We fit out packing halls for food companies and need a Cartesian palletizing line that stacks the cartons of four packing lines, wraps the loads and keeps people away from the motion.
Today the stacking is done by hand, and operators are off work with back injuries. We expect to order six lines a year.

1. Each packing line sends up to 8 cartons a minute in bursts, and 4 a minute averaged over a shift. Products must not be mixed on a pallet.
2. Cartons are 372 x 305 x 297 mm and weigh up to 35 kg. They arrive along the rear wall, 800 mm above the floor.
3. Pallets are 1200 x 1000 x 145 mm and weigh 25 kg. A fork truck brings at least ten at a time.
4. A finished load is at most 1.8 m high with its pallet and holds at most 1,000 kg of goods. It leaves wrapped, by fork truck, at one end of the line.
5. Our film comes 500 mm wide on 76 mm cores.
6. The floor space is 14 x 7.5 m with all doors open. Clear height is 5.2 m.
7. Everything comes in through a hall door 2.4 m wide and 3 m high.
8. Supply is 400 V three-phase, 30 kW, and air at 6 bar.
9. Guarding follows ISO 13857. Nobody may reach a moving machine, yet cartons, pallets and trucks must pass.
10. The price aim is 480,000 euros a line, installed.
11. The maker is a steel fabricator. Six lines a year will not pay for dies or moulds, and its milling machine cuts 1 m at one setting.

# The design

**What the rates ask for**

Eight cartons a minute leaves 7.5 s for a carton. One head serving all four lines would have 60/32 = 1.9 s, and a 1.3 m traverse at 1.5 m/s, with ramps of 3 m/s², already takes 1.4 s each way. So each packing line gets its own gantry.

Five layers of nine cartons make a load 145 + 5 x 297 = 1,630 mm high. A sixth layer would reach 1,927 mm and break the 1.8 m limit. At the average rate the four bays finish a pallet every 45/16 = 2.8 minutes. One wrapper needs roughly 100 s for a load, so one is enough. A wrapper at each bay would quadruple that cost for nothing, and one pallet magazine is shared for the same reason.

**Two lanes and a stacking place between them**

Stacking directly on the outgoing lane is the simplest layout, but a half-built load would then block the bays upstream. Instead, empty pallets travel along a rear lane and full ones along a front lane. Each bay has a two-strand chain transfer between the lanes. It lifts an empty pallet off the rear rollers, holds it under the head, and later sets the load on the front rollers.

The front rollers stand at 190 mm pitch. The rear lane carries only empties, so 380 mm is enough and saves half its rollers. The carton belt runs above the rear lane, its top at 802 mm.

**Four frames that fit through the door**

One frame for the whole row would need fewer columns, but it would be 2.94 m deep and could not pass a 2.4 m door. Each bay therefore has its own welded frame, 1,880 wide, 2,940 deep and 2,510 mm high, brought in endways.

Frames, bridges and masts are sawn S235 section, with laser-cut plates welded on. Welding distorts them, so the rail seats are milled afterwards. The seats lie on strips 720, 900 or 960 mm long, each within one setting of the mill. The weldment is moved along between settings.

**Bridge and carriage**

The mast passes between two trusses. A single beam would carry the mast on its side and twist. The weakest place is outside the last truss post, where the top chord works alone for 208 mm. With the mast lowered and accelerating, about 2.6 kN there gives 2,600 x 208 / 9,100 = 59 MPa.

I size the axes for 3 m/s². The moving masses are estimates:

- **X, 310 kg:** needs 930 N. The 1.5 kW, 10:1 gearmotor gives 880 N continuously and 2,600 N at peak.
- **Y, 210 kg:** needs 630 N against 650 N rated and 1,950 N at peak, from 0.75 kW at 15:1.
- **Z, 160 kg:** needs 160 x 12.8 = 2,050 N against 2,090 N rated and 4,500 N at peak, from 3 kW at 12:1.
- **Head rotation, about 4 kg m²:** 55 N m brings it to 180 degrees a second in 0.23 s.

A belt at only one end of the bridge would pull it askew. One motor drives both ends through a 25.4 mm cross shaft. At rated force the far pulley lags by about 0.5 mm. The shaft is two 818 mm halves with a coupling, so its key seats also fit the mill.

Bridge, carriage and mast run on size 25 profile rails. Their belts are AT10 with steel cords on 32-tooth pulleys, 320 mm a turn.

**A one-piece mast**

A telescopic mast would save height, but with a plain one the highest point is 4.62 m, which fits. The mast is a ladder of two solid bars. With their rail strips they are 50.8 mm deep.

At the bottom of the stroke, with the carton turned to the front, the head, the carton and the hanging mast give about 720 N m at the lower guide blocks. Over 21.8 cm³ that is 33 MPa. Yield is at 225 MPa in S235 bars this thick, but fatigue at the welds of mast and top chord has to be worked out before release. The carton sways by some 5 mm under acceleration. The motor's spring-applied brake holds the mast; there is no counterweight.

**Gripping in a 13 mm gap**

Suction would depend on the carton's lid and tape, so two jaws squeeze the sides. A 50 mm air cylinder gives 1,963 mm² x 0.6 MPa = 1,178 N. Lifting 35 kg at 3 m/s² takes 448 N, so two pads need a friction coefficient of only 0.19. Dry rubber on card gives about 0.5.

A jaw with its pad is 11.35 mm thick and enters the 13 mm gap between rows. Rows are laid from front to rear, so the moving jaw always opens into free space.

**Lifting a full pallet**

When a load reaches the front lane it stands right over the front lift cylinder. That cylinder carries 1,025 kg plus half of a 210 kg transfer, 11.1 kN in all. A 160 mm bore gives 12.1 kN at 6 bar.

The chains slide on polyethylene strips. At a friction coefficient of 0.2 they need 2.0 kN, and the gearmotor gives 250 N m / 0.114 m = 2.2 kN. Its peak of 375 N m gives 3.3 kN, enough for a coefficient of 0.32.

**Magazine and wrapper**

Two air lifts with sliding forks hold the stack and release its lowest pallet. Eleven pallets fit, and the mouth is open to the top for the truck.

An arm circling the load would need an overhead frame. A turntable at 10 rpm puts only 0.8 m/s² on the load's corners, so I turn the load. The film covers heights from 356 to 2,056 mm, and the load's top is at 1,965 mm. A clamp on the deck holds the film's tail and a swinging knife cuts it.

**Making and buying**

Conveyor sides are laser-cut and bent sheet up to 3.8 m long. Spindles, housings and idlers are turned, and belt clamps are milled. Rails, gearmotors, rollers, cylinders, the slewing drive and all electronics are bought. Nothing needs a die or mould.

**Cables and air**

Each gantry has three cable chains: under the cable beam, on the bridge and beside the mast. Hybrid cables carry power, brake and encoder cores together. One cabinet at the rear feeds a junction box at each bay. An emergency stop removes torque, sets the brakes and dumps the air.

**Assembly and service**

Conveyor beds and transfers are anchored first, then the frames are stood over them and levelled. Each bridge is lowered on and gets its shaft and belts. The carriage with its mast follows from above, and the head from below. Then come cables, magazine, wrapper and guard. Jack screws tension the X and Y belts, and two pull screws the Z belt.

**Check against the brief**

The model that follows still lacks the changes asked for from here on; all of them must be in it before release.

- **8 cartons a minute:** to be tested. The slowest cycle, to the top layer, adds up to about 6.5 s. That leaves 1 s for the mast to settle, because the jaw has only 1.65 mm of play in its gap, or 18.65 mm with the rows 30 mm apart.
- **4 a minute on average:** to be tested. A wrapped load waits on the turntable, so the truck has about a minute to fetch it. If every line sends 35 kg cartons, only 28 may go on a pallet, and hardly any time is left. The wrapped load must then wait on rollers beyond the turntable and its light curtain, where the truck doesn't stop the wrapper. Fence must close the exit on both sides of the load, because it mutes the curtain on its way out.
- **Separate products:** met, one pallet at each bay.
- **35 kg cartons:** the grip is met by calculation. Setting down is to be tested, because a jaw under full grip can bend out by more than its play in the gap. The rows must stand 30 mm apart, which leaves 18.65 mm for bend and sway together; 3 x 305 + 2 x 30 = 975 mm still fits the pallet.
- **1,000 kg loads:** to be tested. By calculation the front lift has only 8% to spare, and seal friction or low air pressure can use that up. It needs a 200 mm bore, which gives 18.8 kN at 6 bar but takes more room under the lane.
- **Load height:** met, 1.63 m of 1.8 m. The load leaves at the wrapper's end.
- **Ten pallets:** met, eleven.
- **Film size:** met, the holder fits 76 mm cores and the rollers are 540 mm long.
- **Floor space:** to be checked in the layout. The line takes about 12.8 x 6.6 m with the doors open, but a waiting pallet is 1.2 m long and needs all the length that is left. If its rollers come out longer, the exit's light curtain must move toward the turntable, as far as the stopping time allows.
- **Clear height:** met, 4.62 m of 5.2 m at the top of the stroke. The mast's top reaches 5.02 m as it is lowered in, so it must be slung lower down.
- **Hall door:** met, the frames are 1.90 m wide over their feet and 2.61 m high, against 2.4 x 3 m.
- **30 kW:** to be tested. The motors add up to 32 kW but never all run at full load together. Their highest joint draw must be worked out, losses included; above 30 kW the masts must start in turn.
- **Air at 6 bar:** to be tested. The front lift needs 5.5 bar after the losses in filter, valves and tubes, or 3.5 bar with the larger bore.
- **ISO 13857:** missed. The mesh has 47 mm openings, which call for 850 mm of distance, but the head at home stands only 130 mm from it at the left end and can come within 300 mm of it at the rear. Both lanes also run closer to it than 850 mm. Mesh with 22 mm openings needs only 120 mm and must replace it, with sheet where parts move closer. The guard must also be taller where they can be reached over the top, and closed below, where 243 mm stand open under the doors. Doors lock until motion stops and light curtains watch the truck openings, but the magazine's stands 82 mm from the pallets, where ISO 13855 asks for at least 100 mm, and must move out to suit the stopping time. The carton tunnels are 570 mm deep, but a carton-sized mouth admits more than an arm, so each needs a light curtain that cartons mute, placed to suit the stopping time.
- **Price:** not costed. One wrapper, one magazine, the wide rear roller pitch and welded stock serve it. Quotes and shop hours must show whether it holds.
- **No dies, 1 m milling:** met, no piece needs a die and the longest seat is 960 mm.

Two weak points remain. A single belt carries each mast, so a broken belt drops it; the guard is what protects people, but not a fitter inside it. Each carriage needs a spring-applied clamp on the mast's rails that closes at every safety stop and holds the 160 kg alone; it adds to the Y mass. And the rail seats depend on how well the mill's successive settings line up. Each must be aligned on the seat already cut, and the maker must say whether a whole frame fits its mill.

design.py (build123d, millimetres) builds the pieces and their assembly, and ends with product, the parts list, where each made piece names the folder of its shop programs. Part 1 of 6:

FILE: design.py
"""Cartesian case palletizing line: four gantry bays, two pallet lanes, a pallet magazine, a stretch wrapper and their guard.

x runs along the row, y from the doors to the rear. The gantry's own axes are X (bridge, along y), Y (carriage, along x), Z (mast) and C (head).
"""

import math
from collections import defaultdict, namedtuple
from contextlib import contextmanager

from build123d import *


X, Y, Z = Vector(1, 0, 0), Vector(0, 1, 0), Vector(0, 0, 1)

# ---------------------------------------------------------------- stock
Box3 = namedtuple("Box3", "w h wall")  # a hollow section, or a solid bar if wall is 0
THIN, SHEET, GAUGE, PLATE, THICK, HEAVY, SLAB = 3.04, 4.76, 6.35, 9.53, 12.7, 15.88, 19.05
SKIM, SEAT_H = 1, 12.7  # the seats of rails and blocks are milled after welding: this much comes off a plate, and this much stays of a strip
BEND_R = {THIN: 4, SHEET: 6, GAUGE: 8}  # inside radius for each thickness
CLEAR = {6: 6.6, 8: 9, 10: 11, 12: 13.5}  # clearance holes
VENT, NUT_HOLE = 6.5, 9  # thin walls take M6 rivet nuts
EDGE_BREAK = 0.25  # on the cut edges of the long sheets and plates

COLUMN = Box3(101.6, 152.4, 4.8)
BEAM = Box3(101.6, 76.2, 4.8)
FRONT_BEAM = Box3(127, 101.6, 3.2)
TIE = Box3(101.6, 76.2, 3.2)
BRACE = Box3(127, 76.2, 3.2)
BACK_BRACE = Box3(203.2, 50.8, 3.2)
DUCT = Box3(127, 63.5, 3.2)
DUCT_POST = Box3(127, 38.1, 3.2)
END_BEAM = Box3(50.8, 76.2, 3.2)
SQUARE_76 = Box3(76.2, 76.2, 3.2)
SQUARE_50 = Box3(50.8, 50.8, 3.2)
SQUARE_38 = Box3(38.1, 38.1, 2.5)
SQUARE_25 = Box3(25.4, 25.4, 2)
STRIP = Box3(50.8, 15.875, 0)
NARROW_STRIP = Box3(38.1, STRIP.h, 0)
PAD = Box3(38.1, 38.1, 0)
MAST_BAR, MAST_STRIP = Box3(25.4, 38.1, 0), Box3(25.4, 14.287, 0)
NUT_BAR = Box3(31.75, 19.05, 0)
JAW_SPACER = Box3(50.8, 38.1, 0)
CROSS_MEMBER = Box3(152.4, 50.8, 4.8)
TRACK = Box3(31.75, 12.7, 0)
LEAF = Box3(38.1, 50.8, 3.2)
SLEEPER = Box3(101.6, 101.6, 4.8)
WRAP_COLUMN = Box3(203.2, 279.4, 3.2)


def grid(xs, ys):
    return [(x, y) for x in xs for y in ys]


def both(v, about=0):
    return about - v, about + v


def row(first, pitch, count):
    return [first + pitch * k for k in range(count)]


def centred(pitch, count, about=0):
    return row(about - pitch * (count - 1) / 2, pitch, count)


def circle(diameter, count, start=0):
    return [(diameter / 2 * math.cos(math.radians(a)), diameter / 2 * math.sin(math.radians(a))) for a in row(start, 360 / count, count)]


def shifted(points, *centres):
    return [(x + u, y + v) for u, v in centres for x, y in points]


# ---------------------------------------------------------------- bought units
# Size 25 profile rail: 23 wide, block 48 x 84 with four M6 x 8 on 35 x 35, 40 high in all
RAIL_W, RAIL_H, RAIL_WAIST, RAIL_SEAT, GUIDE_H = 23, 22, 16.6, 13, 40
BLOCK_L, BLOCK_W, BLOCK_GAP, BLOCK_THREAD = 84, 48, 5.5, 8
BLOCK_HOLES = grid(both(17.5), both(17.5))
RAIL_PITCH, SCREWS_DRAWN = 60, 4  # every hole takes a screw; on the long rails every fourth is drawn
STRIP_L = {"X": 900, "Y": 720, "Z": 960}  # each rail lies on strips of this length, end to end
# AT10 belts, 32 wide and on Z 50 wide, on pulleys of 32 teeth: 320 mm a turn
TOOTH_PITCH, PULLEY_TEETH, BELT_W, BELT_BACK, BELT_LAND, BELT_TIP = 10, 32, 32, 1.1, 0.9, 3.4
TOOTH_TIP, TOOTH_FLANK, WIDE_BELT_W = 5, 25, 50
TOOTH_ROOT = TOOTH_TIP + 2 * (BELT_TIP - BELT_LAND) * math.tan(math.radians(TOOTH_FLANK))
PULLEY_R = TOOTH_PITCH * PULLEY_TEETH / 2 / math.pi
BELT_OUT, BELT_RATIO = PULLEY_R + BELT_BACK, 360 / (TOOTH_PITCH * PULLEY_TEETH)  # degrees a mm
BELT_SAG = 0.3  # the slack run lies looser than the taut one
PULLEY_W, PULLEY_FLANGE, RIM, HUB_D, HUB_L, HUB_Z = 40, 110, 3, 50, 17, 14
BELT_Z = HUB_Z + HUB_L + PULLEY_W / 2  # from a gearmotor's face to the middle of its belt
WIDE_PULLEY_W = PULLEY_W + WIDE_BELT_W - BELT_W
WIDE_BELT_Z = HUB_Z + HUB_L + WIDE_PULLEY_W / 2
SHAFT_D, KEY_W, KEY_L, KEY_TOP = 25.4, 6.35, 38, 15.6  # 1 inch shafts with 1/4 inch keys
SPIGOT_D, MOTOR_HOLES, OUTPUT_L = 45, circle(70, 4, 45), 70
Servo = namedtuple("Servo", "nose gear_d gear_l flange flange_l frame motor_l")
X_SERVO, Y_SERVO = Servo(20, 100, 130, 125, 50, 115, 150), Servo(10, 90, 70, 100, 30, 90, 135)
Z_SERVO, C_SERVO = Servo(75, 100, 95, 130, 53, 115, 175), Servo(10, 80, 70, 80, 20, 62, 110)
C_FLANGE, C_FLANGE_T, C_SHAFT_D, C_KEY_W, C_KEY_TOP, C_HOLES = 100, 10, 19, 6, 12.3, circle(110, 4, 45)
PILLOW_H, PILLOW_FOOT, PILLOW_HOLES = 36.5, 15, grid(both(52.5), [0])  # UCP205-16
FLANGE_UNIT_T, FLANGE_UNIT_HOLES, FLANGE_UNIT_HOLE = 13, grid(both(49.5), [0]), 16  # UCFL205-16, for M14
INSERT_D, INSERT_Z, INSERT_SCREW = 37, (-17, 24), 19
IDLER_BORE, IDLER_OD, IDLER_B, IDLER_RING = 25, 52, 20.6, 33.4  # bearing 3205-2RS
TAPER_BORE, TAPER_OD, TAPER_T, TAPER_CUP = 40, 68, 19, 14.5  # bearing 32008
BUFFER_D, BUFFER_L, BUFFER_STUD = 50, 50, 10
CHAIN_W, CHAIN_H, CHAIN_WALL, CHAIN_PITCH, CHAIN_BAR, CHAIN_FIX = 110, 70, 1.5, 91, 38, 25  # cable chains
CHAIN_HOLES = both(22)
AIR_SIDE, AIR_BODY, AIR_COLLAR, AIR_NECK, AIR_HOLES = 65, 306, 40, 37, grid(both(23.25), both(23.25))  # ISO 15552, 50 x 200
ROD_D, ROD_END, ROD_THREAD = 20, 16, 32
LINK_PITCH, LINK_H, LINK_IN, LINK_OUT, TOOTH_W = 15.875, 14.7, 9.7, 16.1, 9  # roller chain 10B-1
SMALL_TEETH, LARGE_TEETH = 15, 45
SMALL_R, LARGE_R = (LINK_PITCH / 2 / math.sin(math.pi / n) for n in (SMALL_TEETH, LARGE_TEETH))
ROLLER_D, AXLE_D, LANE_W, SPROCKET_Z, DRUM_L = 89, 25, 1120, 25, 540
SPROCKET_HUB, SPROCKET_SCREW, EAR, LAMP_STEM, LAMP_TIER = 30, 20, 4, 85, 56
SNUB_D, SNUB_Z, SNUB_THREAD = 40, (8, 36), 16  # rollers that a chain runs over
WEAR_W, WEAR_H, WEAR_LIP, WEAR_THREAD = 26, 10, 4, 8  # chain guide of polyethylene
DRUM_FLATS, DRUM_STUB, DRUM_GLAND = 20, GAUGE + 0.3, 28  # the end of a drum motor's axle
DOOR_SWITCH, DOOR_ACTUATOR, SWITCH_TAIL, SWITCH_FACE, PHOTOCELL_L = (36, 80, 18), (62, 80, 18), 30, 12, 45
CURTAIN_W, CURTAIN_FIELD, CURTAIN_GRIP, CURTAIN_AXIS, CURTAIN_TURN, CURTAIN_EAR = 30, 1440, 22, 29, 45, 13  # light curtains in swivel brackets
STATION, BUTTON_Y = (46, 150, 30), 25  # emergency stop and reset
Lift = namedtuple("Lift", "w h")  # the body of a guided air cylinder
TRANSFER_LIFT, STACK_LIFT, STOP_LIFT, LIFT_L, YOKE_T = Lift(190, 92), Lift(100, 250), Lift(70, 120), 300, 20
LIFT_STROKE, LIFT_EAR, LIFT_TAPS, LIFT_EARS = 30, 15, grid(both(100), [0]), grid(both(170), [0])
CIRCLIP_D, CIRCLIP_T, CIRCLIP_SLOT = 55, 2, 2.15  # DIN 472 52 x 2
FINGER_STROKE, FINGER_H, FINGER_EAR, FINGER_TAPS = 70, GUIDE_H, 12, grid(both(40), [0])
SLEW_H, SLEW_FOOT, SLEW_FOOT_HOLES, SLEW_TAPS = 56, 13, circle(520, 6, 0), circle(380, 6, 0)  # slewing drive and slip ring
SLIP_HOLES, SLIP_TAPS, SLIP_FOOT = grid(both(40), [0]), grid(both(30), [0]), 8
WIRE, MESH_PITCH, MESH_EDGE, MESH_Z = 3, 50, 4.6, (130, 2080)
CLIP_Z, REAR_CLIP_X = (380 + MESH_EDGE, 1130 + MESH_EDGE, 1880 - MESH_EDGE), 34  # each clip sits in the corner of a cell
CURTAIN_ZS, SWITCH_ZS, STATION_ZS, CURTAIN_X = CLIP_Z[::2], (1290, 1335), (1440, 1565), -30
CURTAIN_HOLES, SWITCH_HOLES, STATION_HOLES = (grid([0], both((high - low) / 2)) for low, high in (CURTAIN_ZS, SWITCH_ZS, STATION_ZS))

# ---------------------------------------------------------------- frame of one bay; x from its middle, y from its front face
BAYS, BAY_PITCH, BAY_X, FRAME_Y = 4, 1900, 155, 1750
FRAME_W, FRAME_D, FRAME_H = 1880, 2940, 2510
SIDE_X, INNER_W = (FRAME_W - COLUMN.w) / 2, FRAME_W - 2 * COLUMN.w
COLUMN_Y = (COLUMN.h / 2, 1381, FRAME_D - COLUMN.h / 2)
COLUMN_L = FRAME_H - BEAM.h - THICK
SPANS = [b - a - COLUMN.h for a, b in zip(COLUMN_Y, COLUMN_Y[1:])]
FOOT_HOLES, LEVELLER = grid([-105], both(95)), (-105, 0)
BRACE_TOP, BRACE_ANGLES, TIE_Z = 2355, (27, 24), 1635
BACK_BRACE_TOP, BACK_BRACE_ANGLE = 2322, 10
FRONT_BEAM_Z, TOP_Z = 2313, FRAME_H - BEAM.h / 2
RISER_Z, BOX_X, BOX_Z, BOX_SIZE, BOX_HOLES = (1000, 2300), 25, 700, (170, 260, 90), grid([35], both(140))  # junction box
BOX_FOOT = 8  # it stands off the mesh
DUCT_X, DUCT_Z, DUCT_POST_Z, DUCT_SCREWS = 755, 3331, 2440, both(45)
DUCT_HOLE, DUCT_LANES, DUCT_DROP, DUCT_OVER = 25, (-36, 0, 36), 90, HEAVY + DUCT_POST.h

# ---------------------------------------------------------------- X axis
X_RANGE, X_RAIL = (-50, 1950), (40, 2740)
X_BLOCK_Y, END_PLATE_Y = (165, 715), (120, 760)
X_GUIDE_Z = FRAME_H + SEAT_H + GUIDE_H
END_PLATE_TOP = X_GUIDE_Z - SKIM + SLAB
X_BELT_X, X_SHAFT_Y, X_IDLER_Y, X_MOTOR_Y, X_MOTOR_X, X_CLAMP_Y = 800, 2865, 85, 2735, 600, 445
X_SHAFT_Z = FRAME_H + PAD.h + PILLOW_H
X_SHAFT_X, COUPLING_L, COUPLING_KEY = (2, X_BELT_X + PULLEY_W / 2), 100, 26  # the cross shaft is two halves and a coupling
PILLOW_X, PAD_L = (-735, -110, 110, 735), 140
X_KEYS = [COUPLING_KEY, X_MOTOR_X + BELT_Z - HUB_L, X_BELT_X - HUB_L]
SHELF_Z, SHELF_X, SHELF_Y = 2487, (-215, 20), 2665
SLED_Z, SLED_Y, SLED_HOLES, SLED_SLOT = SHELF_Z + THICK, both(60), grid((-190, -25), both(35)), (-6, 16)  # the X motor slides in slots to tension its belt
LUG_X, LUG_H, LUG_AT, Z_LUG_AT, LUG_SWITCH_X, OVERRUN = (-30, 48), 85, 62, 28, 35, 5
SLOW_AT, TRIP_AT = 250, 40  # from a limit switch to what it sees: where braking starts, and where the axis is stopped short of its buffer
STUD_COLLAR_D, STUD_BORE, TAKE_UP, NUT_L, JACK_X, JACK_L = 31, 12.5, 12, 25, 27, 45  # a jack screw moves each idler along its slot, this far each way
STUD_COLLAR = BELT_Z - THICK - IDLER_B / 2
STUD_L = STUD_COLLAR + IDLER_B + 0.1  # the bolt clamps the stud, and its flange keeps the bearing on
STUD_SEAT, IDLER_SEAT, IDLER_LIP, IDLER_TREAD = IDLER_BORE + 0.012, IDLER_OD - 0.04, 46, 2 * (PULLEY_R - BELT_TIP) - 0.1
CLAMP_L, CLAMP_H, CLAMP_TEETH, CLAMP_SCREWS, CLAMP_LAND, TOOTH_PLAY = 132, 15, 13, both(45), 16, 0.2  # belt clamps
CLAMP_W, WIDE_CLAMP_W = (w + 2 * CLAMP_LAND for w in (BELT_W, WIDE_BELT_W))
CLAMP_HOLES, WIDE_CLAMP_HOLES = (grid(CLAMP_SCREWS, both(w / 2 - 7.5)) for w in (CLAMP_W, WIDE_CLAMP_W))
CLAMP_CHANNEL, CLAMP_SLOT, CLAMP_SLOT_DEPTH = BELT_BACK + BELT_LAND, TOOTH_ROOT + TOOTH_PLAY, BELT_BACK + BELT_TIP + TOOTH_PLAY
X_CHAIN_R, X_CHAIN_Y, X_CHAIN_ENDS = 215, 300, (1530, 710)
X_CHAIN_RUNS = [y - X_CHAIN_Y for y in X_CHAIN_ENDS]
X_TRAY_Z, X_TRAY_Y = DUCT_Z - 2 * X_CHAIN_R - CHAIN_H, (200, 730)

# ---------------------------------------------------------------- bridge and Y axis
TRUSS_Y, CHORD_L, LOW_CHORD_L, TRUSS_PITCH, TRUSS_ANGLE = (220, 660), 1830, 1400, 330, 32
CHORD_Z = END_PLATE_TOP + END_BEAM.h  # underside of the top chords
TRUSS_RISE = 170
CHORD_TOP = CHORD_Z + SQUARE_50.h
Y_RANGE, Y_RAIL = (-185, 815), (-735, 705)
DECK_Z = CHORD_TOP + SEAT_H + GUIDE_H - SKIM  # underside of the carriage plate
Y_MOTOR_X, Y_MOTOR_Y, Y_IDLER_X, Y_CLAMP_X = -770, 520, 750, -310  # belt and idler
Y_SHAFT_Z, Y_LUG_H, Y_LUG_Z = DECK_Z - BELT_OUT, 82, (20, 62)
Y_CHAIN_R, Y_CHAIN_X, Y_CHAIN_Y, Y_CHAIN_ENDS = 200, -635, 765, (150, -345)
Y_CHAIN_RUNS = [x - Y_CHAIN_X for x in Y_CHAIN_ENDS[::-1]]
Y_TRAY_Z, Y_TRAY_X, Y_TRAY_BRACKETS = 2825, (-750, 190), (-500, 100)
TRAY_W, TRAY_H = 126, 35
TRAY_FOLD = [(-TRAY_W / 2, TRAY_H), (-TRAY_W / 2, -THIN / 2), (TRAY_W / 2, -THIN / 2), (TRAY_W / 2, TRAY_H)]
STAND_X, STAND_TOP, STAND_RAIL = (745, 900), 2865, (140, 745)

# ---------------------------------------------------------------- carriage, mast and Z axis; x and y from the middle of the mast
MAST_X, MAST_Y, MAST_Z, MAST_L = -430, 420, 2144, 1936
MAST_GAP = 50.8
BAR_X, MAST_FACE = (MAST_GAP + MAST_BAR.w) / 2, (MAST_BAR.h + SEAT_H) / 2
WEB_WINDOW, WEB_PITCH, WEB_WINDOWS, WEB_Y, WEB_Z = (36, 62), 100, 18, -15, 100
Z_RANGE, Z_RAIL_L, Z_BLOCK_Z = (-1200, 400), 1920, (2606, 2818)
Z_RAIL_Z = MAST_Z + (MAST_L - Z_RAIL_L) / 2
TOWER_Y, TOWER_Z = MAST_FACE + GUIDE_H - SKIM, (2570, 2854)
TOWER_BACK = TOWER_Y + SLAB
STRIKER_Y = TOWER_BACK + Z_LUG_AT + BUFFER_D / 2  # foot and cap reach back over the buffers
Z_MOTOR_X, Z_MOTOR_Z, Z_IDLER_Z, Z_CLAMP_Z = 44, 4152, 2212, 2772  # belt and idler
Z_BELT_X, Z_SHAFT_Y = Z_MOTOR_X + WIDE_BELT_Z, TOWER_Y - BELT_OUT
PULL_SCREWS, PULL_L, IDLER_AXLE_L = grid(both(41), [0]), 100, 104  # two screws draw the Z idler's axle toward the foot
DECK_X, DECK_Y, DECK_WINDOW, Y_BLOCK_X = (-95, 285), (-232, 280), (-66, 254, -145), (-50, 190)
DECK_TOP, GUSSET_X = DECK_Z + SLAB, (-BAR_X, Z_BELT_X)
DECK_RIB_Y, DECK_RIB_PEAK, DECK_RIB_H, DECK_RIB_TOE = (-170, 210), (20, 110), 60, 10  # a rib beside the window carries the guide plate from block to block
Z_CHAIN_R, Z_CHAIN_X, Z_CHAIN_Z, Z_CHAIN_ENDS = 200, 192, 4130, (2270, 3330)
Z_CHAIN_RUNS = [Z_CHAIN_Z - z for z in Z_CHAIN_ENDS[::-1]]
Z_CHAIN_BACK = 2 * Z_CHAIN_R + CHAIN_H / 2
CAGE_X, CAGE_Y, CAGE_Z, STAY_ANGLE, GUIDE_TOP = (30, 100, 267), (-219, 257), 3175, 37, 3740
Y_CHAIN_TOP = Y_TRAY_Z + 2 * Y_CHAIN_R + CHAIN_H

# ---------------------------------------------------------------- C axis and head; x and y from the C axis
C_Y, C_RANGE, FLANGE_Z = -90, (-180, 180), 2038
FLANGE_D, FLANGE_T, FLANGE_HOLES, FLANGE_DOWEL, PILOT_D, PILOT_L = 120, 14, circle(100, 6, 30), (50, 0), 40, 5
SEAL_D, SEAL_B, SHOULDER_Z, BEARING_GAP, NUT_T, SPINDLE_L = 50, 8, 24, 6, 9, 80  # spindle and housing
HOUSING_Z, HOUSING_D, HOUSING_FLANGE, HOUSING_FLANGE_T, HOUSING_NECK = 15.5, 90, 125, 18, 62
SPINDLE_SEAT, SLIDING_SEAT = TAPER_BORE + 0.012, TAPER_BORE - 0.016  # k6 under the lower cone, g6 under the one that the nut sets
HOUSING_SEAT, PILOT_FIT, DOWEL_FIT, RELIEF = TAPER_OD - 0.045, PILOT_D - 0.1, 7.98, (37.6, 3)
HOUSING_TOP = MAST_Z - SLAB - FLANGE_Z
HEAD_X, HEAD_W, SPACER_L, PAYLOAD = (-380, 380), 380, 340, 35
HEAD_Z = FLANGE_Z - THICK
JAW_STROKE, JAW_X, FIXED_JAW_X, JAW_H, JAW_LIP, JAW_BLOCK = 200, 168, 373, 305, 90, 58  # stroke and guides
JAW_W, JAW_RAIL, JAW_RAIL_Y = 350, (-40, 272), 130  # a jaw is narrower than a carton is long
JAW_WINDOW, JAW_WINDOW_X, JAW_WINDOW_Z, ROD_DROP, JAW_PAD = (70, 34), centred(108, 3), row(-275, 46, 5), 40, 5
JAW_FOLD = [(GAUGE / 2, -JAW_H), (GAUGE / 2, -GAUGE / 2), (JAW_LIP, -GAUGE / 2)]
JAW_HOLES = shifted(BLOCK_HOLES, *grid(both(JAW_RAIL_Y), [JAW_BLOCK]))
SPACER_HOLES = grid(both(JAW_RAIL_Y + 17.5), both(17.5))
AIR_X = JAW_X - JAW_STROKE - AIR_NECK
HANGER_W, HANGER_HOLES = 130, grid(both(50), [36])
HANGER_FOLD = [(-SHEET / 2, -GUIDE_H - ROD_DROP - 36), (-SHEET / 2, -SHEET / 2), (50, -SHEET / 2)]
VALVE_AT, VALVE_SIZE, VALVE_HOLES = (-200, 125), (120, 50, 30), grid(both(40), [0])

# ---------------------------------------------------------------- pallets and cartons
PALLET_L, PALLET_W, PALLET_H, BOARD, PALLET_X = 1200, 1000, 145, 22, 185
CARTON, CARTON_GAP, LAYERS, LOAD_X = (372, 305, 297), 13, 5, 7760  # a jaw fits in each gap

# ---------------------------------------------------------------- conveyors
ROLLER_TOP, FRONT_LANE_Y, REAR_LANE_Y, ROLLER_PITCH = 335, 1060, 3870, 190
ROLLER_Z = ROLLER_TOP - ROLLER_D / 2
SIDE_Z, DRIVE_TOP, IDLE_TOP, SIDE_FOOT, CHAIN_COVER, ROLLER_NECK = 130, 348, 320, 48, 40, 52  # the cover ends behind the face of the guide
DRIVE_FOLD = [(-SIDE_FOOT, SIDE_Z + SHEET / 2), (-SHEET / 2, SIDE_Z + SHEET / 2), (-SHEET / 2, DRIVE_TOP - SHEET / 2), (CHAIN_COVER, DRIVE_TOP - SHEET / 2)]
IDLE_FOLD = [(SIDE_FOOT, SIDE_Z + SHEET / 2), (SHEET / 2, SIDE_Z + SHEET / 2), (SHEET / 2, IDLE_TOP)]
STAND_FOLD = [(70, GAUGE / 2), (0, GAUGE / 2), (0, 225)]
STAND_HOLES = grid(both(505), [45])
STRAND_X, NOTCH_W, NOTCH_Z = 386, 70, 198
# Along a zone: its rollers, its gearmotor, the middles of the bays that it passes, its stands, its guides with their posts, its sensors
Zone = namedtuple("Zone", "length rollers motor bays stands guides sensors")
Guide = namedtuple("Guide", "name start posts")
GUIDE_L = {"Long guide": 1795, "Short guide": 1560}  # they stop short of each light curtain
MUTING_X = (570, 760)  # from the middle of a bay, two sensors that mute its light curtain for a pallet on its way out
FIRST_ZONE = Zone(3660, row(95, ROLLER_PITCH, 19), 3610, (760, 2660), (190, 1330, 2090, 3230), (Guide("Short guide", 20, (190, 1330)), Guide("Long guide", 1660, (1900, 3040))), ())
SECOND_ZONE = Zone(3800, row(45, ROLLER_PITCH, 20), 3750, (900, 2800), (330, 1470, 2230, 3370), (Guide("Short guide", 160, (330, 1470)), Guide("Long guide", 1800, (2040, 3180))), ())
FIRST_ZONE, SECOND_ZONE = (zone._replace(sensors=[bay + x for bay in zone.bays for x in MUTING_X]) for zone in (FIRST_ZONE, SECOND_ZONE))
BUFFER_ZONE = Zone(1835, row(45, ROLLER_PITCH, 10), 1280, (), (330, 1470), (Guide("Long guide", 20, (330, 1660)),), (140, 1660))
REAR_ZONE = Zone(3800, row(190, 2 * ROLLER_PITCH, 10), 3705, (1140, 3040), (660, 1620, 2560, 3520), (Guide("Long guide", 20, (380, 1520)), Guide("Long guide", 1985, (2280, 3040))), ())
MAGAZINE_ZONE = Zone(1375, row(45, 2 * ROLLER_PITCH, 4), 1280, (), (200, 1000), (), (615,))
DECK_ZONE = Zone(1550, row(55, 125, 6) + row(870, 125, 6), 775, (), (), (), both(657.5, 775))
LANE_X, GUIDE_Z, GUIDE_POST_Z = -605, 410, 180
GUIDE_POST_L = GUIDE_Z + SQUARE_50.h - GUIDE_POST_Z
MOTOR_DROP, SNUB_X = 45, 63.5  # a gearmotor in the middle of its zone hangs lower, between two snub rollers that wrap the chain 120 degrees round its sprocket
EYE_Y, EYE_Z, EYE_LUG_W = 90, 285, 30  # a sensor looks up between two rollers, at the pallet's outer runner
STRAND_Y, STRAND_TOP, STRAND_BOTTOM, CROSS_Y = (700, 4232), 320, 205, (1060, 2380, 3500)  # chain transfers of 490 links, lowered; pallets are stacked over the middle cross member
STACK_X, STOP_STROKE, STOP_TOP, RETURN_Y = -25, 60, 325, (1900, 2900)  # a pop-up stop sets each empty pallet at this x in its bay
STOP_LIFT_X = STACK_X - PALLET_L / 2 - 45
STOP_FOLD = [(-25, GAUGE / 2), (45 - GAUGE / 2, GAUGE / 2), (45 - GAUGE / 2, STOP_TOP - STOP_LIFT.h - YOKE_T)]
LIFT_Y, SENSOR_AT, SENSOR_TAIL = CROSS_Y[::2], (-338, -40), 58  # a sensor's plug lies below its cross member
STRAND_Z = STRAND_TOP - LINK_H / 2 - LARGE_R
STRAND_GAP, TRACK_END = 18, 130  # from the middle of a chain to its side plate; from a sprocket to the track
WEAR_CLEAR = 9.5  # wide holes under M6 flange bolts take up the pitch error along a wear strip
CROSS_Z = TRANSFER_LIFT.h + YOKE_T
CROSS_L = 2 * (STRAND_X - STRAND_GAP - THICK)
STRAND_SHAFT_L = 2 * STRAND_X + 80
STRAND_KEYS = [-STRAND_X - 15, -CROSS_L / 2 + 40, STRAND_X + 15]
INFEED_Z, INFEED_DRUMS, INFEED_BEAM_Z, INFEED_GUIDE = 755, (1705, 3080), 640, 835
BED_END, CARTON_STOP, PHOTOCELL_Z = 55, (1650, 740), 150
CARTON_WAY, CARTON_GUIDE_Y, CARTON_ENTRY = 340, (1765, 2940), (280, 680, 1130)  # the guides centre a carton under the open jaws
INFEED_END, TUNNEL_Y, TUNNEL_Z = 3160, (2950, 3520), (790, 1120)  # the tunnel's mouth is over 850 from the head's reach (ISO 13857)
TUNNEL_X, TUNNEL_SCREWS = DRUM_L / 2 + GAUGE + THIN / 2, grid((2975, 3135), [815])
TUNNEL_FOLD = [(-TUNNEL_X, TUNNEL_Z[0]), (-TUNNEL_X, TUNNEL_Z[1]), (TUNNEL_X, TUNNEL_Z[1]), (TUNNEL_X, TUNNEL_Z[0])]
NIP_FOLD = [(TUNNEL_Y[0], 695), (INFEED_END - 5, 695), (INFEED_END - 5, 790)]  # under and behind the tail drum

# ---------------------------------------------------------------- magazine; x and y from its middle
MAG_X, MAG_W, MAG_D, MAG_H, STACK = 7655, 1440, 1440, 1965, 11
MAG_POST_X, MAG_POST_Y = (MAG_W - SQUARE_76.w) / 2, (MAG_D - SQUARE_76.w) / 2
MAG_INNER = MAG_W - 2 * SQUARE_76.w
MAG_PANEL_Z, MAG_LIFT_Y, FORK_Z = 140, 625, 598  # forks and lifts
GUARD_STRIP_X = (BAY_X + (BAYS - 1) * BAY_PITCH + FRAME_W / 2 + 10 - MAG_X, 30 - MAG_W / 2)  # closes the guard between its rear post and the last bay
STACK_YOKE = STACK_LIFT.h + YOKE_T + LIFT_STROKE
MAG_HANG_Z = FORK_Z + FINGER_H + THICK + STACK_YOKE  # the lifts hang from here
FORK_RAIL, FORK_RAIL_X, FORK_BLOCK_Y = both(85), both(280), -38  # two rails carry each fork, and its air slide only pushes it
FORK_HOLES = shifted(BLOCK_HOLES, *grid(FORK_RAIL_X, [FORK_BLOCK_Y]))
FORK_WAYS = grid(both(180), both(17))  # for its tube and lead
STACK_WAY, STACK_FLARE, STACK_GUIDE_Z = PALLET_W + 12, (200, 50), (395, 1260)  # flared guides centre a stack as the truck brings it in
ARCH_X, ARCH_Z, LAMP_X = 385, 2115, 565
LAMP_HOLES, MAG_FOOT_HOLES = grid(both(26), [0]), [(80, 0)]

# ---------------------------------------------------------------- wrapper; x and y from its axis
WRAP_X, SLEEPER_X, SLEEPER_Y, SKID_Y, SKID_L = 9660, 330, (-450, 1720), (-230, 230, 1500), 1340
SEAT_Z = HEAVY + SLEEPER.h
TABLE_Z = SEAT_Z + THICK + SLEW_H
DECK_FOLD = [(-SHEET / 2, TABLE_Z + PLATE), *DRIVE_FOLD[2:]]
FLOOR_X, FLOOR_Y = (-760, 500), (1010, 1730)
FLOOR_FOLD = [(FLOOR_X[0], -60), (FLOOR_X[0], GAUGE / 2), (FLOOR_X[1], GAUGE / 2), (FLOOR_X[1], -60)]
WRAP_MAST_X, WRAP_MAST_Y, WRAP_MAST_H, WRAP_SLOT = -465, 1540, 2380, 60
WRAP_FOOT_Z = SEAT_Z + GAUGE
FILM_RANGE, FILM_Z, FILM_D, FILM_X, SLIDER_T = (0, 1200), 330, 300, (-200, 190), 15
SLIDER_HOLES, MODULE_HOLES, MODULE_D, WEB_END = grid([0], both(90)), (300, 2100), 100, 20
MODULE_PLAY = 4  # the film axis's upper screw sits in a slot, this far each way
FILM_BACK_H, FILM_DRUMS, FILM_ROLL = 760, [(-90, -200), (70, -200)], (315, -130)  # there is room for a full roll, 240 across
FILM_W, FILM_CORE, CORE_SEAT, CORE_L = 500, 76, 20, 480
TENSION_ROLLER, TENSION_D, FILM_EYE = (-10, -270), 50, (100, -270)  # they sense the film's pull and the top of the load
RIB_X, RIB_TOP, RIB_WAY = both(157.5), 310, (440, 222)  # ribs between the rollers, from side to side over the ring
DECK_WAY = (-115, 218)  # leads pass the deck's sides here
GRIP_Z, GRIP_L, GRIP_W, GRIP_RANGE, ANVIL_X, ANVIL_L = 230, 660, 30, (-90, 0), (-265, -140), 350  # a clamp on the deck holds the film's tail for the next load
GRIP_X, GRIP_OUT, GRIP_LUG = -330, 250, (120, 66)  # it stands out from the deck, so that the knife passes between it and the load
GRIP_Y, CUT_AT = LANE_W / 2 + SHEET + GRIP_OUT, 23  # the table wraps clockwise, stops 4 degrees past home to clamp, and turns back to this angle for the cut
ANVIL_Z = GRIP_Z - GRIP_W / 2 - JAW_PAD
CUTTER_X, CUTTER_Y, CUTTER_Z, CUTTER_L, CUTTER_ANGLE, CUTTER_RANGE = 145, 1540, 430, 500, 25, (0, 90)
CUTTER_HOLES, CUTTER_HUB, CUTTER_TAIL = grid(both(22), [0]), 73, 40
CUTTER_EARS = grid(both(44), [0])
CUTTER_TOP, GATE_SWITCH_X = CUTTER_Z + 65, WRAP_MAST_X - WRAP_SLOT / 2 - WRAP_COLUMN.w
KNIFE_X, KNIFE_W, KNIFE_T, KNIFE_HOLES = (425, 900), 40, 3, grid((440, 470), [0])

# ---------------------------------------------------------------- guard and cabinet
POST_TOP, DOOR_W, LAST_DOOR_X, DOOR_SWING = 2094, 1000, 9180, 110
FENCE_X, EXIT_Y, FENCE_REAR_Y = (BAY_X - (FRAME_W - SQUARE_50.w) / 2, 11830), 1750, 2750
INNER_POSTS, REAR_POST_X, GATE_Y, GATE_ANGLE, GATE_W = (6880, 8236), 9470, 2190, 34, 735
GATE_RANGE, GATE_SWITCH_Y = (GATE_ANGLE - 84, 9), -95  # it opens as far as the fence, and shuts against its switch on the wrapper's mast
MAG_STILE_Y = REAR_LANE_Y - MAG_D / 2 - THIN - SQUARE_50.w / 2
POST_FOOT_HOLES = [(-52, -35), (52, 35)]
DOOR_GAP, LEAF_Z, HINGE_Z, HINGE_R, HANDLE_Z, SILL_Z = 6, (300, 2080), (476, 1202, 1950), 8, 1200, 262
LEAF_W = DOOR_W - SQUARE_50.w - 2 * DOOR_GAP
HANDLE_HOLES = grid([0], both(60))
GUARD_TIE_X, GUARD_TIE_L = 480, 1850
CABINET_AT, CABINET = (6770, 5200), (320, 800, 1990)  # the middle of its back; its door is toward +x
BRACE_LAMP, LAMP_REACH = (-248, 2256), 90  # the stack light behind the last bay: along the bay, and its height
HAT_W, HAT_H, HAT_FOOT, HAT_WINDOW = 240, 70, 30, (170, 600)  # ducts over the cables where people walk
SHORT_DUCT_L, TRUNK_X, TRUNK_Y, WRAP_RUN, BACK_RUN = 1000, 6445, 2200, (6820, 1970), (700, 5260)
TREAD_X, TREAD_W, TREAD_H, TREAD_WINDOW = (BACK_RUN[0] + (BAYS - 1) * BAY_PITCH, CABINET_AT[0] - 40), 600, 78, (30, 300)

# ================================================================ kinds of shape
ON = (Align.CENTER, Align.CENTER, Align.MIN)
UNDER = (Align.CENTER, Align.CENTER, Align.MAX)


def at(point, z=Z, x=None):
    """A place with its z along z."""
    return Location(Plane(tuple(point), x_dir=x if x is not None else Y if Vector(z).X else X, z_dir=z))


def top(section, xs, d, y=0, through=False, face=1):
    """Holes in the +z face of a length of stock (face=-1: in its -z face), through one wall or through both."""
    return [(at((x, y, face * section.h / 2), (0, 0, face)), d, section.h if through or not section.wall else 2 * section.wall) for x in xs]


def flank(section, xs, d, z=0, through=False):
    """Holes in the +y face of a length of stock."""
    return [(at((x, section.w / 2, z), (0, 1, 0)), d, section.w if through or not section.wall else 2 * section.wall) for x in xs]


def stock(section, length, holes=(), mitres=(0, 0)):
    """A sawn length along x from 0, w along y and h along z. A mitre moves its cut along x as y grows."""
    w, h, wall = section
    a, b = (w * math.tan(math.radians(m)) for m in mitres)
    with BuildPart() as bar:
        with BuildSketch(Plane.YZ.offset(-abs(a))):
            if wall:
                RectangleRounded(w, h, 2 * wall)
                RectangleRounded(w - 2 * wall, h - 2 * wall, wall, mode=Mode.SUBTRACT)
            else:
                Rectangle(w, h)
        extrude(amount=length + abs(a) + abs(b))
        if any(mitres):
            with BuildSketch():
                Polygon((-a, -w), (length - b, -w), (length + b, w), (a, w), align=None)
            extrude(amount=h, both=True, mode=Mode.INTERSECT)
        for place, d, depth in holes:
            with Locations(place):
                Cylinder(d / 2, depth, align=UNDER, mode=Mode.SUBTRACT)
    return bar.part


def vented(section, length, mitres=(0, 0)):
    """A tube that is welded shut at both ends."""
    return stock(section, length, top(section, [length / 2], VENT, face=-1), mitres)


def oblong(xs, ys):
    return [(xs[0], ys[0]), (xs[1], ys[0]), (xs[1], ys[1]), (xs[0], ys[1])]


def plate(outline, thickness, holes=(), windows=(), corner=0):
    """A flat cut, from z = 0 up. holes: (diameter, points); windows: (xs, ys, corner radius)."""
    with BuildPart() as cut:
        with BuildSketch() as flat:
            Polygon(*outline, align=None)
            if corner:
                fillet(flat.vertices(), corner)
            for xs, ys, r in windows:
                with Locations((sum(xs) / 2, sum(ys) / 2)):
                    RectangleRounded(xs[1] - xs[0], ys[1] - ys[0], r, mode=Mode.SUBTRACT)
            for d, points in holes:
                with Locations(*points):
                    Circle(d / 2, mode=Mode.SUBTRACT)
        extrude(amount=thickness, dir=(0, 0, 1))
    return cut.part


def folded(fold, thickness, xs):
    """Sheet bent square along x, from xs[0] to xs[1]; fold is its middle line in y and z."""
    points = [Vector(p) for p in fold]
    ways = [(b - a).normalized() for a, b in zip(points, points[1:])]
    lefts = [Vector(-w.Y, w.X) * thickness / 2 for w in ways]
    offsets = [lefts[0], *(a + b for a, b in zip(lefts, lefts[1:])), lefts[-1]]
    with BuildPart() as sheet:
        with BuildSketch(Plane.YZ.offset(xs[0])) as section:
            with BuildLine():
                Polyline(*(p + o for p, o in zip(points, offsets)), *(p - o for p, o in zip(points[::-1], offsets[::-1])), close=True)
            make_face()
            for p, o, a, b in zip(points[1:], offsets[1:], ways, ways[1:]):
                turn = a.cross(b).Z
                fillet(section.vertices().sort_by_distance(p + o * turn)[0], BEND_R[thickness])
                fillet(section.vertices().sort_by_distance(p - o * turn)[0], BEND_R[thickness] + thickness)
        extrude(amount=xs[1] - xs[0], dir=(1, 0, 0))
    return sheet.part


def deburred(blank):
    """The square edges of its outline are broken by hand before it is painted."""
    with BuildPart() as sheet:
        add(blank)
        normals = defaultdict(list)
        for face in sheet.faces():
            for edge in face.outer_wire().edges():
                normals[edge].append(face.normal_at(edge @ 0.5))
        chamfer([edge for edge, pair in normals.items() if len(pair) == 2 and abs(pair[0].dot(pair[1])) < 0.01], EDGE_BREAK)
    return sheet.part


def pierce(plane, d, points, depth=20):
    """Round holes through what lies within depth of the plane, in the part that is being built."""
    with Locations(*(plane * Pos(*p) for p in points)):
        Cylinder(d / 2, 2 * depth, mode=Mode.SUBTRACT)


def turned(profile):
    """A round piece about z from its (radius, z) outline."""
    with BuildPart() as piece:
        with BuildSketch(Plane.XZ):
            Polygon(*profile, align=None)
        revolve(axis=Axis.Z)
    return piece.part


def ring(bore, outside, width, z=0):
    return turned(oblong((bore / 2, outside / 2), (z, z + width)))


def keyway(width, top_r, z0, z1, mode=Mode.SUBTRACT):
    """A key or its way along +x of the part that is being built."""
    with Locations((0, 0, z0)):
        Box(top_r, width, z1 - z0, align=(Align.MIN, Align.CENTER, Align.MIN), mode=mode)


def set_screw_hole(z, d=8):
    with Locations(at((0, 0, z), X)):
        Cylinder(d / 2, 40, align=ON, mode=Mode.SUBTRACT)


def keyed_shaft(length, keys):
    """Bright 1 inch bar along x, with a seat for each key in its top."""
    with BuildPart() as shaft:
        Cylinder(SHAFT_D / 2, length, rotation=(0, 90, 0))
        with BuildSketch(Plane.XY.offset(KEY_TOP - KEY_W)):
            with Locations(*grid(keys, [0])):
                SlotOverall(KEY_L, KEY_W)
        extrude(amount=KEY_W, mode=Mode.SUBTRACT)
    return shaft.part


def rail_holes(length):
    return centred(RAIL_PITCH, int((length - 20) // RAIL_PITCH) + 1, length / 2)


def rail_strip(section, length):
    """Milled down to the rail's seat, but for the shoulder at +y that the rail is set against."""
    with BuildPart() as strip:
        add(stock(section, length, top(section, rail_holes(length), 6)))
        with Locations((0, RAIL_W / 2, SEAT_H - section.h / 2)):
            Box(length, section.w, section.h, align=(Align.MIN, Align.MAX, Align.MIN), mode=Mode.SUBTRACT)
    return strip.part


def seated(blank, seats):
    """A plate with the seats of guide blocks milled in its face z = 0. seats: (xs, ys, corner radius)."""
    with BuildPart() as slab:
        add(blank)
        with BuildSketch():
            for xs, ys, r in seats:
                with Locations((middle(xs), middle(ys))):
                    RectangleRounded(span(xs), span(ys), r)
        extrude(amount=SKIM, mode=Mode.SUBTRACT)
    return slab.part


def block_seats(centres, along_x):
    half = BLOCK_L / 2 - 2, BLOCK_W / 2 + 3
    a, b = half if along_x else half[::-1]
    return [(both(a, x), both(b, y), 7) for x, y in centres]


def slot(xs, y, d):
    """A window for a screw that slides between xs."""
    return (xs[0] - d / 2, xs[1] + d / 2), both(d / 2, y), d / 2 - 0.5


def span(ends):
    return ends[1] - ends[0]


def middle(ends):
    return (ends[0] + ends[1]) / 2


# ================================================================ frame of a bay
def make_column_foot():
    return plate(oblong((-140, COLUMN.w / 2 + 8), both(125)), THICK, [(CLEAR[12], FOOT_HOLES), (12, [LEVELLER])], corner=10)


def make_column():
    clips = [z - THICK for z in CLIP_Z]
    box = [BOX_Z + y - THICK for _, y in BOX_HOLES]
    rear = [hole for y in both(REAR_CLIP_X) for hole in top(COLUMN, clips, NUT_HOLE, y)]
    return stock(COLUMN, COLUMN_L, flank(COLUMN, clips, NUT_HOLE, through=True) + rear + top(COLUMN, box, NUT_HOLE, BOX_X) + top(COLUMN, clips[::2], NUT_HOLE, CURTAIN_X, face=-1))


def make_side_beam():
    return stock(BEAM, FRAME_D)


def make_cross_tube():
    return vented(BEAM, INNER_W)


def make_post_pad():
    return plate(oblong(both(DUCT_POST.w / 2 - 2), both(28)), HEAVY, [(10, grid(DUCT_SCREWS, [0]))])


def make_front_beam():
    return vented(FRONT_BEAM, INNER_W)


def make_front_tie():
    return vented(TIE, SPANS[0])


def make_rear_tie():
    return vented(TIE, SPANS[1])


def brace_length(run, angle):
    return run / math.cos(math.radians(angle))


def make_front_brace():
    return vented(BRACE, brace_length(SPANS[0], BRACE_ANGLES[0]), (BRACE_ANGLES[0],) * 2)


def make_rear_brace():
    return vented(BRACE, brace_length(SPANS[1], BRACE_ANGLES[1]), (BRACE_ANGLES[1],) * 2)


def make_back_brace():
    return vented(BACK_BRACE, brace_length(INNER_W, BACK_BRACE_ANGLE), (BACK_BRACE_ANGLE,) * 2)


def make_infeed_beam():
    return vented(TIE, INNER_W)


def make_cable_riser():
    return stock(TIE, span(RISER_Z))


def make_cable_post():
    """Its screws bear inside the +z wall; the key goes in through the other."""
    z = [TOP_Z - DUCT_POST_Z]
    holes = [hole for y in DUCT_SCREWS for hole in top(DUCT_POST, z, CLEAR[10], y) + top(DUCT_POST, z, 18, y, face=-1)]
    return stock(DUCT_POST, DUCT_Z - DUCT_POST_Z, holes)


def make_cable_beam():
    length, start = FRAME_D + 2 * DUCT_OVER, DUCT_OVER
    ways = [hole for y in DUCT_LANES for hole in top(DUCT, [length - DUCT_POST.h / 2], DUCT_HOLE, y, through=True) + top(DUCT, [start + X_CHAIN_ENDS[0] + DUCT_DROP], DUCT_HOLE, y, face=-1)]
    nuts = [hole for y in CHAIN_HOLES for hole in top(DUCT, [start + X_CHAIN_ENDS[0] - CHAIN_FIX], NUT_HOLE, y, face=-1)]
    return stock(DUCT, length, ways + nuts)


# ================================================================ X axis
def make_x_strip():
    return rail_strip(STRIP, STRIP_L["X"])


def buffer_lug(high, axis):
    return plate(oblong(LUG_X, (0, high)), THICK, [(BUFFER_STUD, [(0, axis)]), (12, [(LUG_SWITCH_X, axis)])])


def make_buffer_lug():
    return buffer_lug(LUG_H, LUG_AT)


def make_z_buffer_lug():
    return buffer_lug(Z_LUG_AT + BUFFER_D / 2 - 3, Z_LUG_AT)


def make_bearing_pad():
    return stock(PAD, PAD_L, top(PAD, [PAD_L / 2 + x for x, _ in PILLOW_HOLES], 10))


def make_cross_shaft():
    return keyed_shaft(span(X_SHAFT_X), [x - middle(X_SHAFT_X) for x in X_KEYS])


def motor_plate(outline, *holes):
    """A plate round a gearmotor's spigot, which is its origin."""
    return plate(outline, THICK, [(SPIGOT_D + 0.3, [(0, 0)]), (CLEAR[8], MOTOR_HOLES), *holes])


def make_x_motor_shelf():
    slots = [(both(CLEAR[10] / 2, x), (y + SLED_SLOT[0] - CLEAR[10] / 2, y + SLED_SLOT[1] + CLEAR[10] / 2), 5) for x, y in SLED_HOLES]
    return plate(oblong(SHELF_X, (SHELF_Y - X_MOTOR_Y, FRAME_D - BEAM.w - X_MOTOR_Y)), PLATE, windows=slots)


def make_x_motor_sled():
    return plate(oblong(SHELF_X, SLED_Y), THICK, [(10, SLED_HOLES)], corner=5)


def make_x_motor_plate():
    return motor_plate(oblong(SLED_Y, (SLED_Z - X_SHAFT_Z, 55)))


def make_x_motor_gusset():
    return plate([(0, 0), (0, 130), (-15, 130), (-130, 15), (-130, 0)], GAUGE)


def make_x_idler_plate():
    return plate(oblong((-70, JACK_X + THICK + 5), (FRAME_H - X_SHAFT_Z, 30)), THICK, windows=[slot(both(TAKE_UP), 0, CLEAR[12])])


def make_slide_nut():
    return stock(NUT_BAR, NUT_L, top(NUT_BAR, [NUT_L / 2], 12))


def make_jack_lug():
    return plate(oblong(both(NUT_BAR.w / 2), (0, NUT_BAR.h + 2)), THICK, [(8, [(0, NUT_BAR.h / 2)])])


def make_idler(width=PULLEY_W):
    tread, flange, half, seat, lip = IDLER_TREAD / 2, PULLEY_FLANGE / 2, width / 2, IDLER_SEAT / 2, IDLER_LIP / 2
    return turned([(lip, -half), (flange, -half), (flange, RIM - half), (tread, RIM - half), (tread, half - RIM), (flange, half - RIM), (flange, half),
                   (seat + 1, half), (seat, half - 1), (seat, IDLER_B / 2 + CIRCLIP_SLOT), (CIRCLIP_D / 2, IDLER_B / 2 + CIRCLIP_SLOT), (CIRCLIP_D / 2, IDLER_B / 2), (seat, IDLER_B / 2),
                   (seat, -IDLER_B / 2), (lip, -IDLER_B / 2)])


def make_wide_idler():
    return make_idler(WIDE_PULLEY_W)


def make_idler_stud():
    seat, bore = STUD_SEAT / 2, STUD_BORE / 2
    return turned([(bore, 0), (STUD_COLLAR_D / 2, 0), (STUD_COLLAR_D / 2, STUD_COLLAR), (seat, STUD_COLLAR), (seat, STUD_L - 0.5), (seat - 0.5, STUD_L), (bore, STUD_L)])


AXLE_NECK = IDLER_BORE - 0.4


def make_idler_axle():
    """The bearing sits about z = 0, against the collar at -z."""
    collar, seat, neck, half, end = STUD_COLLAR_D / 2, STUD_SEAT / 2, AXLE_NECK / 2, IDLER_B / 2, IDLER_AXLE_L / 2
    with BuildPart() as axle:
        add(turned([(0, -end), (collar, -end), (collar, -half), (seat, -half), (seat, half + 1), (neck, half + 2), (neck, end - 1), (neck - 1, end), (0, end)]))
        pierce(Plane.YZ, 10, [(0, z) for z, _ in PULL_SCREWS])
    return axle.part

def make_belt_clamp(belt=BELT_W, holes=CLAMP_HOLES):
    """Its top face, z = 0, meets the plate that the belt's back lies on. The grooves have the form of the AT10 tooth."""
    with BuildPart() as clamp:
        Box(CLAMP_L, belt + 2 * CLAMP_LAND, CLAMP_H, align=UNDER)
        Box(CLAMP_L, belt + 1, CLAMP_CHANNEL, align=UNDER, mode=Mode.SUBTRACT)
        with BuildSketch(Plane.XY.offset(-CLAMP_CHANNEL)) as grooves:
            with GridLocations(TOOTH_PITCH, 0, CLAMP_TEETH, 1):
                SlotCenterToCenter(belt, CLAMP_SLOT, rotation=90)
        extrude(grooves.sketch, amount=CLAMP_CHANNEL, mode=Mode.SUBTRACT)
        extrude(grooves.sketch, amount=CLAMP_SLOT_DEPTH - CLAMP_CHANNEL, dir=(0, 0, -1), taper=TOOTH_FLANK, mode=Mode.SUBTRACT)
        pierce(Plane.XY, 6, holes)
    return clamp.part


def make_wide_belt_clamp():
    return make_belt_clamp(WIDE_BELT_W, WIDE_CLAMP_HOLES)


# ================================================================ bridge
END_BLOCKS = grid([0], both(span(X_BLOCK_Y) / 2))
END_SEATS = block_seats(END_BLOCKS, along_x=False)


def make_end_blank():
    return plate(oblong(both(38), both(span(END_PLATE_Y) / 2)), SLAB, [(CLEAR[6], shifted(BLOCK_HOLES, *END_BLOCKS))])


def make_end_plate():
    return seated(make_end_blank(), END_SEATS)


def make_end_beam():
    return stock(END_BEAM, span(TRUSS_Y) + SQUARE_50.w)


def make_clamp_seat():
    return plate(oblong(both(CLAMP_L / 2 + 3), (-CLAMP_W / 2 - 4, SIDE_X - END_BEAM.w / 2 - X_BELT_X)), THICK, [(CLEAR[6], CLAMP_HOLES)])


def make_top_chord():
    return stock(SQUARE_50, CHORD_L)


def make_low_chord():
    return stock(SQUARE_38, LOW_CHORD_L)


def make_truss_post():
    return vented(SQUARE_38, TRUSS_RISE)


def make_truss_diagonal():
    return vented(SQUARE_25, brace_length(TRUSS_RISE, 90 - TRUSS_ANGLE), (90 - TRUSS_ANGLE,) * 2)


def make_y_strip():
    return rail_strip(NARROW_STRIP, STRIP_L["Y"])


def lug_holes(x):
    return grid([x], [CHORD_Z + z - Y_SHAFT_Z for z in Y_LUG_Z])


def make_y_drive_lug():
    return plate(oblong(both(END_BEAM.w / 2 - 3), (0, Y_LUG_H)), THICK, [(10, grid([0], Y_LUG_Z))])


def make_y_motor_plate():
    return motor_plate(oblong((-SIDE_X - END_BEAM.w / 2 - Y_MOTOR_X, 52), (CHORD_Z - Y_SHAFT_Z, 51)), (CLEAR[10], lug_holes(-SIDE_X - Y_MOTOR_X)))


def make_y_idler_plate():
    outline = oblong((-JACK_X - THICK - 5, SIDE_X + END_BEAM.w / 2 - Y_IDLER_X), (CHORD_Z - Y_SHAFT_Z, 30))
    return plate(outline, THICK, [(CLEAR[10], lug_holes(SIDE_X - Y_IDLER_X))], [slot(both(TAKE_UP), 0, CLEAR[12])])


def make_tray_bracket():
    back, high = Y_CHAIN_Y + TRAY_W / 2 - TRUSS_Y[1] - SQUARE_50.w / 2, Y_TRAY_Z - THIN - CHORD_Z
    return plate([(0, 0), (40, 0), (back, high - 30), (back, high), (20, high), (20, SQUARE_50.h), (0, SQUARE_50.h)], GAUGE)


def tray(xs, fix):
    with BuildPart() as sheet:
        add(folded(TRAY_FOLD, THIN, xs))
        pierce(Plane.XY, NUT_HOLE, grid([fix - CHAIN_FIX], CHAIN_HOLES))
    return sheet.part


def make_y_tray():
    return tray(Y_TRAY_X, Y_CHAIN_ENDS[0])


def make_x_tray():
    return tray(X_TRAY_Y, X_CHAIN_ENDS[1])


def make_tray_stand():
    w, high, post, over = span(STAND_X), X_TRAY_Z - THIN - CHORD_TOP, STAND_TOP - CHORD_TOP, DUCT_X - TRAY_W / 2 - STAND_X[0]
    return plate([(0, 0), (w, 0), (w, post), (w - SQUARE_25.w, post), (w - SQUARE_25.w, high), (over, high), (over, high - 18), (0, high - 28)], GAUGE)


def make_stand_rail():
    return stock(SQUARE_25, span(STAND_RAIL))


# ================================================================ carriage
DECK_BLOCKS = grid(Y_BLOCK_X, [y - MAST_Y for y in TRUSS_Y])
DECK_CLAMP = (Y_CLAMP_X - MAST_X, Y_MOTOR_Y + BELT_Z - MAST_Y)
TOWER_BLOCKS = grid(both(BAR_X), [z - DECK_Z for z in Z_BLOCK_Z])
TOWER_CLAMP = [(Z_BELT_X + y, Z_CLAMP_Z - DECK_Z + x) for x, y in WIDE_CLAMP_HOLES]
DECK_SEATS = block_seats(DECK_BLOCKS, along_x=True)
TOWER_SEATS = [(both(BAR_X + BLOCK_W / 2 + 0.5), both(BLOCK_L / 2 + 8, z - DECK_Z), 7) for z in Z_BLOCK_Z]
STAY_RUN = Z_CHAIN_BACK - CAGE_Y[0] - 40


def make_carriage_blank():
    left, right, front = DECK_WINDOW
    holes = shifted(BLOCK_HOLES, *DECK_BLOCKS) + shifted(CLAMP_HOLES, DECK_CLAMP)
    with BuildPart() as deck:
        add(plate(oblong(DECK_X, DECK_Y), SLAB, [(CLEAR[6], holes)], [((left, right), (front, TOWER_BACK), 2)], corner=4))
        with Locations((left, TOWER_Y)):
            Box(SLAB, SLAB, SLAB, align=Align.MIN, mode=Mode.SUBTRACT)  # the guide plate is welded into this corner
    return deck.part


def make_carriage_plate():
    return seated(make_carriage_blank(), DECK_SEATS)


def make_guide_blank():
    """Seen from behind the mast, so that x runs the other way."""
    low, high = (z - DECK_Z for z in TOWER_Z)
    step, side, tongue = Z_CLAMP_Z - DECK_Z - CLAMP_L / 2 - 3, BAR_X + BLOCK_W / 2 + 1, Z_BELT_X + WIDE_CLAMP_W / 2 + 4
    holes = [(-x, y) for x, y in shifted(BLOCK_HOLES, *TOWER_BLOCKS) + TOWER_CLAMP]
    return plate([(-DECK_WINDOW[0], low), (-DECK_WINDOW[0], high), (-tongue, high), (-tongue, step), (-side, step), (-side, low)], SLAB, [(CLEAR[6], holes)])


def make_guide_plate():
    return seated(make_guide_blank(), TOWER_SEATS)


def make_carriage_gusset():
    return plate([(0, 0), (48, 0), (48, 10), (10, 70), (0, 70)], GAUGE)


def make_carriage_rib():
    (front, rear), peak = DECK_RIB_Y, grid(DECK_RIB_PEAK[::-1], [DECK_RIB_H])
    return plate([(front, 0), (rear, 0), (rear, DECK_RIB_TOE), *peak, (front, DECK_RIB_TOE)], THICK)


def make_cage_post():
    return vented(SQUARE_25, CAGE_Z - DECK_TOP)
